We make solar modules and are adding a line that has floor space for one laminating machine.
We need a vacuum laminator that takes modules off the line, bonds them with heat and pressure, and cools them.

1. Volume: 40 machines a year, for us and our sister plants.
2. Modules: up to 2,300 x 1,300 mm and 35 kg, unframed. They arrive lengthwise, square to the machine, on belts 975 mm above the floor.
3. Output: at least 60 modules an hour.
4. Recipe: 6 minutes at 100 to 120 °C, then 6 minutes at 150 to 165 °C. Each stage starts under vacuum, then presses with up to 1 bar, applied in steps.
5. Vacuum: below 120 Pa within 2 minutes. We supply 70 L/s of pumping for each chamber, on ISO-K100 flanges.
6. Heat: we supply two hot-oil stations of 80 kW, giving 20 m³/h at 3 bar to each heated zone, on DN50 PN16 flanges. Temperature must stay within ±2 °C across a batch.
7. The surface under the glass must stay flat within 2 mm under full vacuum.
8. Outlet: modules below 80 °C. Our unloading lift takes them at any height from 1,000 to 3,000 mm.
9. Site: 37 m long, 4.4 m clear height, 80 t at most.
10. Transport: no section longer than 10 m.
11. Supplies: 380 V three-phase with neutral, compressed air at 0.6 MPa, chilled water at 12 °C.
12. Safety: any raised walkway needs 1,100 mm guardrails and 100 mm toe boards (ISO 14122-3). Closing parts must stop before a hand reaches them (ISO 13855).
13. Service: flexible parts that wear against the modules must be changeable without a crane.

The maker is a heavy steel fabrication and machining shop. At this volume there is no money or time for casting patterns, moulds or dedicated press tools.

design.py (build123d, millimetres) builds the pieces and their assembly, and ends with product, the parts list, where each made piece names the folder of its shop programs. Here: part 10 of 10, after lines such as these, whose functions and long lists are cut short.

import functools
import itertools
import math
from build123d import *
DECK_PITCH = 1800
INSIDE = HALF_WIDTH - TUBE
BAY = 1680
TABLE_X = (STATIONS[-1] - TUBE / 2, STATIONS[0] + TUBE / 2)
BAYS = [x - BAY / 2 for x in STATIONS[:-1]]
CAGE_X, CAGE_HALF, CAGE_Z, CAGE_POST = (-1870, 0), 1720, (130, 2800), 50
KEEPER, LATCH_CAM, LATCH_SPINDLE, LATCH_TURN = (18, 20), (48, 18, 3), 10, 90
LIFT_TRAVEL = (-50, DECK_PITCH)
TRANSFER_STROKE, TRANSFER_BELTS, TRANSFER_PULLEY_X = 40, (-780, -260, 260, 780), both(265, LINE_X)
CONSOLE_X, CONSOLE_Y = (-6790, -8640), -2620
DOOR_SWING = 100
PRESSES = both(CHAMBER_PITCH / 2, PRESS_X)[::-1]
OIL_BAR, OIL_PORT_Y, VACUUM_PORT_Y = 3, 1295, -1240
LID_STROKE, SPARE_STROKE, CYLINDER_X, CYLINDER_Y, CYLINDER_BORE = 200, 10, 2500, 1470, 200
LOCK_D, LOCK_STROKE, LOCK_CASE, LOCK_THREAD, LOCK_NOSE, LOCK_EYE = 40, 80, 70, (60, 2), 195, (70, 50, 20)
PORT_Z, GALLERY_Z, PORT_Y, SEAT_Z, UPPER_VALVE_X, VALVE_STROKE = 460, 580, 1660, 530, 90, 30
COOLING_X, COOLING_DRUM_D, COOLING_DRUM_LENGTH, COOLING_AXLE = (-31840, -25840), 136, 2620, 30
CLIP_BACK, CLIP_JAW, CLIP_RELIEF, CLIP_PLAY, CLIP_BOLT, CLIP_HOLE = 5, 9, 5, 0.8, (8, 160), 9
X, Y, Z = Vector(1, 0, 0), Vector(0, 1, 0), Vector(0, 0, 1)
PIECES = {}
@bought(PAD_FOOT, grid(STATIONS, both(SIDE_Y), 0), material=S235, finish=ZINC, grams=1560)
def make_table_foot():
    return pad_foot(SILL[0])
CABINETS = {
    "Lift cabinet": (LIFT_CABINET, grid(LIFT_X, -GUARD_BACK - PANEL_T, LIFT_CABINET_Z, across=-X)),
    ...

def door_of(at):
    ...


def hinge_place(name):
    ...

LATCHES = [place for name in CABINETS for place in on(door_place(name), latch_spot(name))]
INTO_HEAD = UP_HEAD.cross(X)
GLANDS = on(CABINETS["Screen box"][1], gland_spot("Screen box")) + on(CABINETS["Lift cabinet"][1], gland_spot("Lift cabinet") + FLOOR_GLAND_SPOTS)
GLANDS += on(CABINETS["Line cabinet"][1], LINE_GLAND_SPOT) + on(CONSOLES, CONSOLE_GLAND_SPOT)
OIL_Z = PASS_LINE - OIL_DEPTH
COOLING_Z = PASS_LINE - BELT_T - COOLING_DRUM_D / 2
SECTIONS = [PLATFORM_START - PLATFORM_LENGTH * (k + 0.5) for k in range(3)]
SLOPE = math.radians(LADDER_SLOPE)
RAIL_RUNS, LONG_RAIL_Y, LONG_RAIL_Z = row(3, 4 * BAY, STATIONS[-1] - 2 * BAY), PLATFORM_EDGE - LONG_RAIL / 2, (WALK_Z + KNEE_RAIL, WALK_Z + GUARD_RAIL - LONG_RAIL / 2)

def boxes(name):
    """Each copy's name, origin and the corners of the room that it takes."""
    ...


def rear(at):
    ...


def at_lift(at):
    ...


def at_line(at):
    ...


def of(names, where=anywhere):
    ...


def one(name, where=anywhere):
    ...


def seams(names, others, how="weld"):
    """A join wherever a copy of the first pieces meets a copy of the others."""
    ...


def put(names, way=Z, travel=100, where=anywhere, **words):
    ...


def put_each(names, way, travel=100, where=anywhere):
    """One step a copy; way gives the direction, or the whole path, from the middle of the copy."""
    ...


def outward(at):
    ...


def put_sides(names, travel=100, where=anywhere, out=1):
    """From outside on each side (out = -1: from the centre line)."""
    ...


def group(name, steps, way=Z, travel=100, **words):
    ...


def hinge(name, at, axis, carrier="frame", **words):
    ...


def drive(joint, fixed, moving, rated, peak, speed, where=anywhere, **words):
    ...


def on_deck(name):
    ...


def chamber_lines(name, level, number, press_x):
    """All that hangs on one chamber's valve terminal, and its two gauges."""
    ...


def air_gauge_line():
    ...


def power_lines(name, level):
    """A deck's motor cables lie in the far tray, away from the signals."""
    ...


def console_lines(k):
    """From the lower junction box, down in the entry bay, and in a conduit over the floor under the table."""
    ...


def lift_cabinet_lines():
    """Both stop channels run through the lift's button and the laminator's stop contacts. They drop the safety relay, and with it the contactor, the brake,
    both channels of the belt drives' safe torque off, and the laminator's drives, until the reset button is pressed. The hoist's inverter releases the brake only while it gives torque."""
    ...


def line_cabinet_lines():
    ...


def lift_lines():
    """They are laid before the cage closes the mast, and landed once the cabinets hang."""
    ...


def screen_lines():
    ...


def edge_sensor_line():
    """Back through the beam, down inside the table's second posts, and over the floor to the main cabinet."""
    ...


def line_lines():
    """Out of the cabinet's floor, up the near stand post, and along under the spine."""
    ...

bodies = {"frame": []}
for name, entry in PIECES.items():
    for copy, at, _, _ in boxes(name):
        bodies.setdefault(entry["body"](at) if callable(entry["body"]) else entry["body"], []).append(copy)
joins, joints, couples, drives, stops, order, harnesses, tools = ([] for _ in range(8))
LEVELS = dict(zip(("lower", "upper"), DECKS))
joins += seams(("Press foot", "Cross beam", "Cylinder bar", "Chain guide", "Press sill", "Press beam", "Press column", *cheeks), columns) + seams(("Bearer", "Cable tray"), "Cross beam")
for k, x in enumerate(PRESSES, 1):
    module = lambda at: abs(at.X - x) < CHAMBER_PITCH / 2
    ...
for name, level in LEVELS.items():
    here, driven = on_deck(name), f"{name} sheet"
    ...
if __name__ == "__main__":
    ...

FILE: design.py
    backs, switchgear = ("Lift mounting plate", "Line cabinet"), [name for name, entry in PIECES.items() if entry["card"].get("bought", "").endswith("for DIN rail")]
    joins += seams("Lift mounting plate", "Lift cabinet") + seams(("Din rail", "Earth stud"), backs) + seams("Cabinet duct", backs, "glue")
    joins += seams(switchgear, "Din rail", "snap") + seams("Relay board", "Board carrier", "snap")
    order += group("line cabinet", put("Line cabinet") + put(("Din rail", "Earth stud"), -Y, 200, at_line), -Y) + put("Cabinet screw", -Y, 200)
    order += put(("Hinge fixed leaf", "Hinge door leaf"), -X, 50) + put(("Cabinet duct", *switchgear), -Y, 350) + put("Relay board", -Y, 350)
    order += put("Grommet", Y, 30, at_lift) + put("Grommet", -Z, 30, at_line)
    in_console = lambda at: at.X < CAGE_X[0]
    steps = put("Console base") + put("Console plinth") + put("Console back") + put("Console front") + put_each("Console side", lambda at: X * (at.X - min(CONSOLE_X, key=lambda x: abs(x - at.X))))
    order += steps + put(("Console screen", "Push button", "Stop button"), -INTO_HEAD, 100, in_console) + put("Cabinet fan", X)
    order += [{"put": [copy], "from": -Plane(place).z_dir, "travel": 50} for copy, place in zip(of("Cable gland"), GLANDS)]
    for name, latch in zip(CABINETS, LATCHES):
        body, unit = f"{name.lower()} door", ("Door latch cam", "Door latch")
        here = lambda at: door_of(at) == body
        joints += [hinge(body, hinge_place(name)[0].position, -Z, range=(0, DOOR_SWING), holds_by="hand", after={f"{body} cam": LATCH_TURN}),
                   hinge(f"{body} cam", latch.position, Y, body, range=(0, LATCH_TURN), holds_by=of(unit, here))]
        steps = put(f"{name} door") + put(unit, Y, 50, here) + put(("Lift screen", "Push button", "Stop button"), -Y, 100, here)
        order += group(body, steps, path=[Z * (KEEPER[1] + 2), Y * -100])

    # cooling conveyor; the air coolers are bolted to the ties that they rest on
    joins += seams(("Cooler tie", "Cooler rail"), "Cooler post") + seams("Belt bearer", ("Cooler rail", "Cooler slat")) + seams("Post foot", "Cooler post", "press")
    joins += seams(("Drum motor axle", "Tail drum axle"), "Cooler rail", "rests") + seams("Air cooler", "Cooler tie", "rests")
    steps = put("Cooler post") + put("Cooler tie", X) + put_sides("Cooler rail", out=-1) + put("Belt bearer") + put("Cooler slat") + put("Post foot", -Z, 40, lambda at: abs(at.Y) < INSIDE)
    for name, level in LEVELS.items():
        here, head, tail = on_deck(name), f"{name} cooling belt", f"{name} cooling tail"
        steps += put("Air cooler", -X, 5000, here) + put(("Drum motor shell", "Drum motor axle"), where=here, path=[Z * 100, X * -200])
        steps += put(("Tail drum", "Tail drum axle"), X, 200, here) + put("Jack bolt", X, 100, here) + put("Cooling belt", where=here, in_place="threaded")
        joints += [hinge(body, (x, 0, COOLING_Z + level), -Y) for body, x in zip((head, tail), COOLING_X)]
        couples += [{"follows": tail, "drive": head, "between": of(("Tail drum", "Drum motor shell"), here), "belt": one("Cooling belt", here)}]
        drives += [drive(head, "Drum motor axle", "Drum motor shell", 110, 190, 168, here)]
    order += group("cooling conveyor", steps + put("Batch sensor", where=rear, path=[Y * -15, Z * 120]), -X, 1500)

    # platforms, railings and ladders
    posts, panel_bars, floors = ("Railing post", "Panel post", "Platform prop"), ("Panel bar", "Panel end bar"), ("Platform floor", "Walkway floor")
    joins += seams("Platform arm", ("Upper sill", "Press beam", "Platform brace", "Platform joist", *posts, "Ladder head"))
    joins += seams("Platform brace", "Deck post") + seams("Platform joist", ("Platform joist", *floors, *posts))
    joins += [[floor, sill, "weld"] for floor, sill in zip(of(floors, lambda at: at.X > TABLE_X[0]), of("Upper sill"))]
    joins += seams("Walkway floor", "Press beam") + seams("Panel rail", panel_bars)
    joins += seams(("Long rail", "End rail", *floors), posts) + seams("Long rail", "Long rail")
    for side in (-1, 1):
        ladder = lambda at: at.Y * side > 0
        joins += [[a, b, "weld"] for a in of("Ladder stringer", ladder) for b in of(("Ladder rung", "Ladder head"), ladder)]
    joins += seams(("Ladder post", "Handrail strut", "Ladder hoop"), ("Ladder stringer", "Ladder handrail"))
    order += put_sides("Platform arm") + put_each("Platform brace", lambda at: [X * -100, outward(at) * 400])
    for section in SECTIONS:
        for name in ("Platform joist", *floors):
            order += put_sides(name, 1200, lambda at: abs(at.X - section) < 1)
    order += put_sides(posts)
    for x in RAIL_RUNS:
        order += put("Long rail", Z, 900, lambda at: abs(at.X - x) < 1)
    order += put_each("End rail", lambda at: [outward(at) * -40, X * 300, Z * 1200])
    for k, bay in enumerate(BAYS[1:], 1):
        panel = lambda at: abs(at.X - bay) < BAY / 2
        bottom, top = of("Panel rail", panel)
        order += group(f"railing panel {k}", [{"put": [bottom]}, *put(panel_bars, where=panel), {"put": [top], "from": Z, "travel": 50}], -Y)
    order += put("Panel clip", -Y) + put("Panel bolt", path=[X * (CLIP_BOLT[1] + 0.5), Y * -100])
    for name, side in (("front ladder", -1), ("rear ladder", 1)):
        ladder, off = (lambda at: at.Y * side > 0), Vector(math.sin(SLOPE), 0, math.cos(SLOPE))
        steps = put("Ladder stringer", where=ladder) + put(("Ladder rung", "Ladder head"), X, 100, ladder) + put("Ladder post", where=ladder)
        order += group(name, steps + put("Handrail strut", off, 100, ladder) + put(("Ladder handrail", "Ladder hoop"), off, 100, ladder), X, 300)

    # Supplies. The main cabinet, vacuum pumps, oil heaters and chiller stand apart
    #   380 V 3+N+PE, 630 A: main cabinet, 330 kW installed.   380 V 16 A from it, 5x2.5: lift cabinet, line cabinet.
    #   24 V DC: 20 A in the main cabinet, fused at 2 A for each console and 4 A for each valve terminal; 3.8 A in the lift cabinet, for a load of 2.9 A;
    #     10 A in the line cabinet, on 1.5 mm2 to its drive.   Air: 0.6 to 0.8 MPa, a service unit on each deck.
    # Loads, with their drive or input and cable.
    #   Main cabinet, by each deck's junction box: feed belt 0.75 kW, sheet 2.2 kW, cooling belt 0.37 kW: inverters; brush 0.37 kW, cooler
    #     fans 4 x 0.25 kW: contactors; all 4x1.5 screened. Sheet encoder: 6x0.25. Cooler's batch sensor: 4x0.34. Valve terminals: 24 V and safe CAN, 4x0.75.
    #     Consoles: 24 V, RS-485, two buttons, and the stop button's two channels to the safety controller: wires in conduit.
    #     Upper feed belt's edge sensor: input, 3x0.34.
    #   Each chamber's valve terminal: 4 lid cylinders, hose 12; 4 lock pins, hose 6; 2 vacuum valves, hose 8; vent valve: output, 2x0.5;
    #     2 thermocouples: type K inputs and leads; membrane regulator, vacuum transmitter, 4 lid positions: analogue, 4x0.34;
    #     lock switches, batch sensor: inputs; light curtains, stop stations and the bays' stop buttons: safe inputs; all 4x0.34.
    #   Lift cabinet: hoist 2.2 kW and belts 0.2 kW: inverters, 4x2.5 and 4x1.5 screened; brake: relay board, with the encoder in 8x0.5; fan 24 V;
    #     To the main cabinet, 14x0.34: two stop channels each way, so that any of the nine stop buttons stops all; the decks' calls, taking, and ready.
    #   Line cabinet: belts 0.2 kW: inverter, 4x1.5 screened; transfer belts 60 W: 24 V drive, 2x1.5; transfer cylinder: valve, hose 8;
    #: input, 3x0.34.
    for name, level in LEVELS.items():
        harnesses += [power_lines(name, level), *(loom for k, x in enumerate(PRESSES, 1) for loom in chamber_lines(name, level, k, x))]
    harnesses += [air_gauge_line(), console_lines(0), console_lines(1), lift_cabinet_lines(), lift_lines(), screen_lines(), line_cabinet_lines(), line_lines(), edge_sensor_line()]

    def all_of(word, value):
        return {joint["name"]: value for joint in joints if word in joint["name"] and any(joint["name"] == entry["joint"] for entry in drives)}

    show = [
        {"move": {"line belts": 720, "lift": LIFT_TRAVEL[0]}, "seconds": 0.6},
        {"move": {"transfer lift": TRANSFER_STROKE}, "seconds": 0.3},
        {"move": {"transfer belts": 1440, "lift belts": 540}, "seconds": 0.6},
        {"move": {"lift": DECK_PITCH, "transfer lift": 0, **all_of("lid ", LID_STROKE)}, "seconds": 1.5},
        {"move": all_of(" lock ", LOCK_STROKE), "seconds": 0.3},
        {"move": {"lift belts": 1350, **all_of("feed belt", 720), **all_of("sheet", 648), **all_of("brush", 1440), **all_of("cooling", 720)}, "seconds": 1.5, "steady": True},
        {"move": all_of(" lock ", 0), "seconds": 0.3},
        {"move": {"lift": 0, **all_of("lid ", 0)}, "seconds": 1.5},
        {"move": all_of("valve", VALVE_STROKE), "seconds": 0.3},
        {"move": all_of("membrane valve", 0), "seconds": 0.3},
    ]

    product = {
        "name": "Double-deck photovoltaic module laminator with loading lift",
        "yearly": 40,
        "pieces": {name: entry["card"] for name, entry in PIECES.items()},
        "bodies": bodies, "joins": joins, "joints": joints, "couples": couples, "drives": drives, "stops": stops,
        "harnesses": harnesses, "tools": tools, "order": order,
        # Each unit stands on its own feet. The floor anchors of the stand plates, the prop and the ladders are the builder's
        "beside": of([name for name in PIECES if name.startswith("Console")] + ["Push button", "Stop button", "Cable gland"], in_console),
        "carries": [{"on": [one(name)], "newtons": 1500} for name in ("Platform floor", "Ladder rung")],  # ISO 14122
        "show": show,
        "spec": {
            "grams": 68_000_000,
            "volts": 380, "watts": 330_000, "mbar": 0.4, "range_c": [100, 170],
            "vacuum": of(("Heating plate", "Clamp frame", "Clamp frame end", "Lid skin", "Lid port", "Vacuum elbow", "Valve chest", "Standpipe", "Pump pipe", "Pump flange")),
            "wetted": of(("Heating plate", "Edge bar", "Oil pipe", "Oil flange")), "meets": ["thermal oil"], "bar": OIL_BAR,
            "flows": [{"of": "thermal oil", "bar": OIL_BAR, "in": boxes("Oil flange")[0][1] - Y * 30, "out": boxes("Oil flange")[1][1] - Y * 30, "bore": 25},
                      {"of": "air", "bar": 1, "in": (PRESSES[0], VACUUM_PORT_Y, OIL_Z), "out": boxes("Pump flange")[0][1] - Y * 30,
                       "open": {"chamber valve lower 1": VALVE_STROKE}, "shut": {"chamber valve lower 1": 0}, "bore": 25}],
            "mates": [[copy, "ISO-K100 flange", at, Y] for copy, at, _, _ in boxes("Pump flange")] + [[copy, "PCD 125"] for copy in of("Oil flange")],
        },
    }
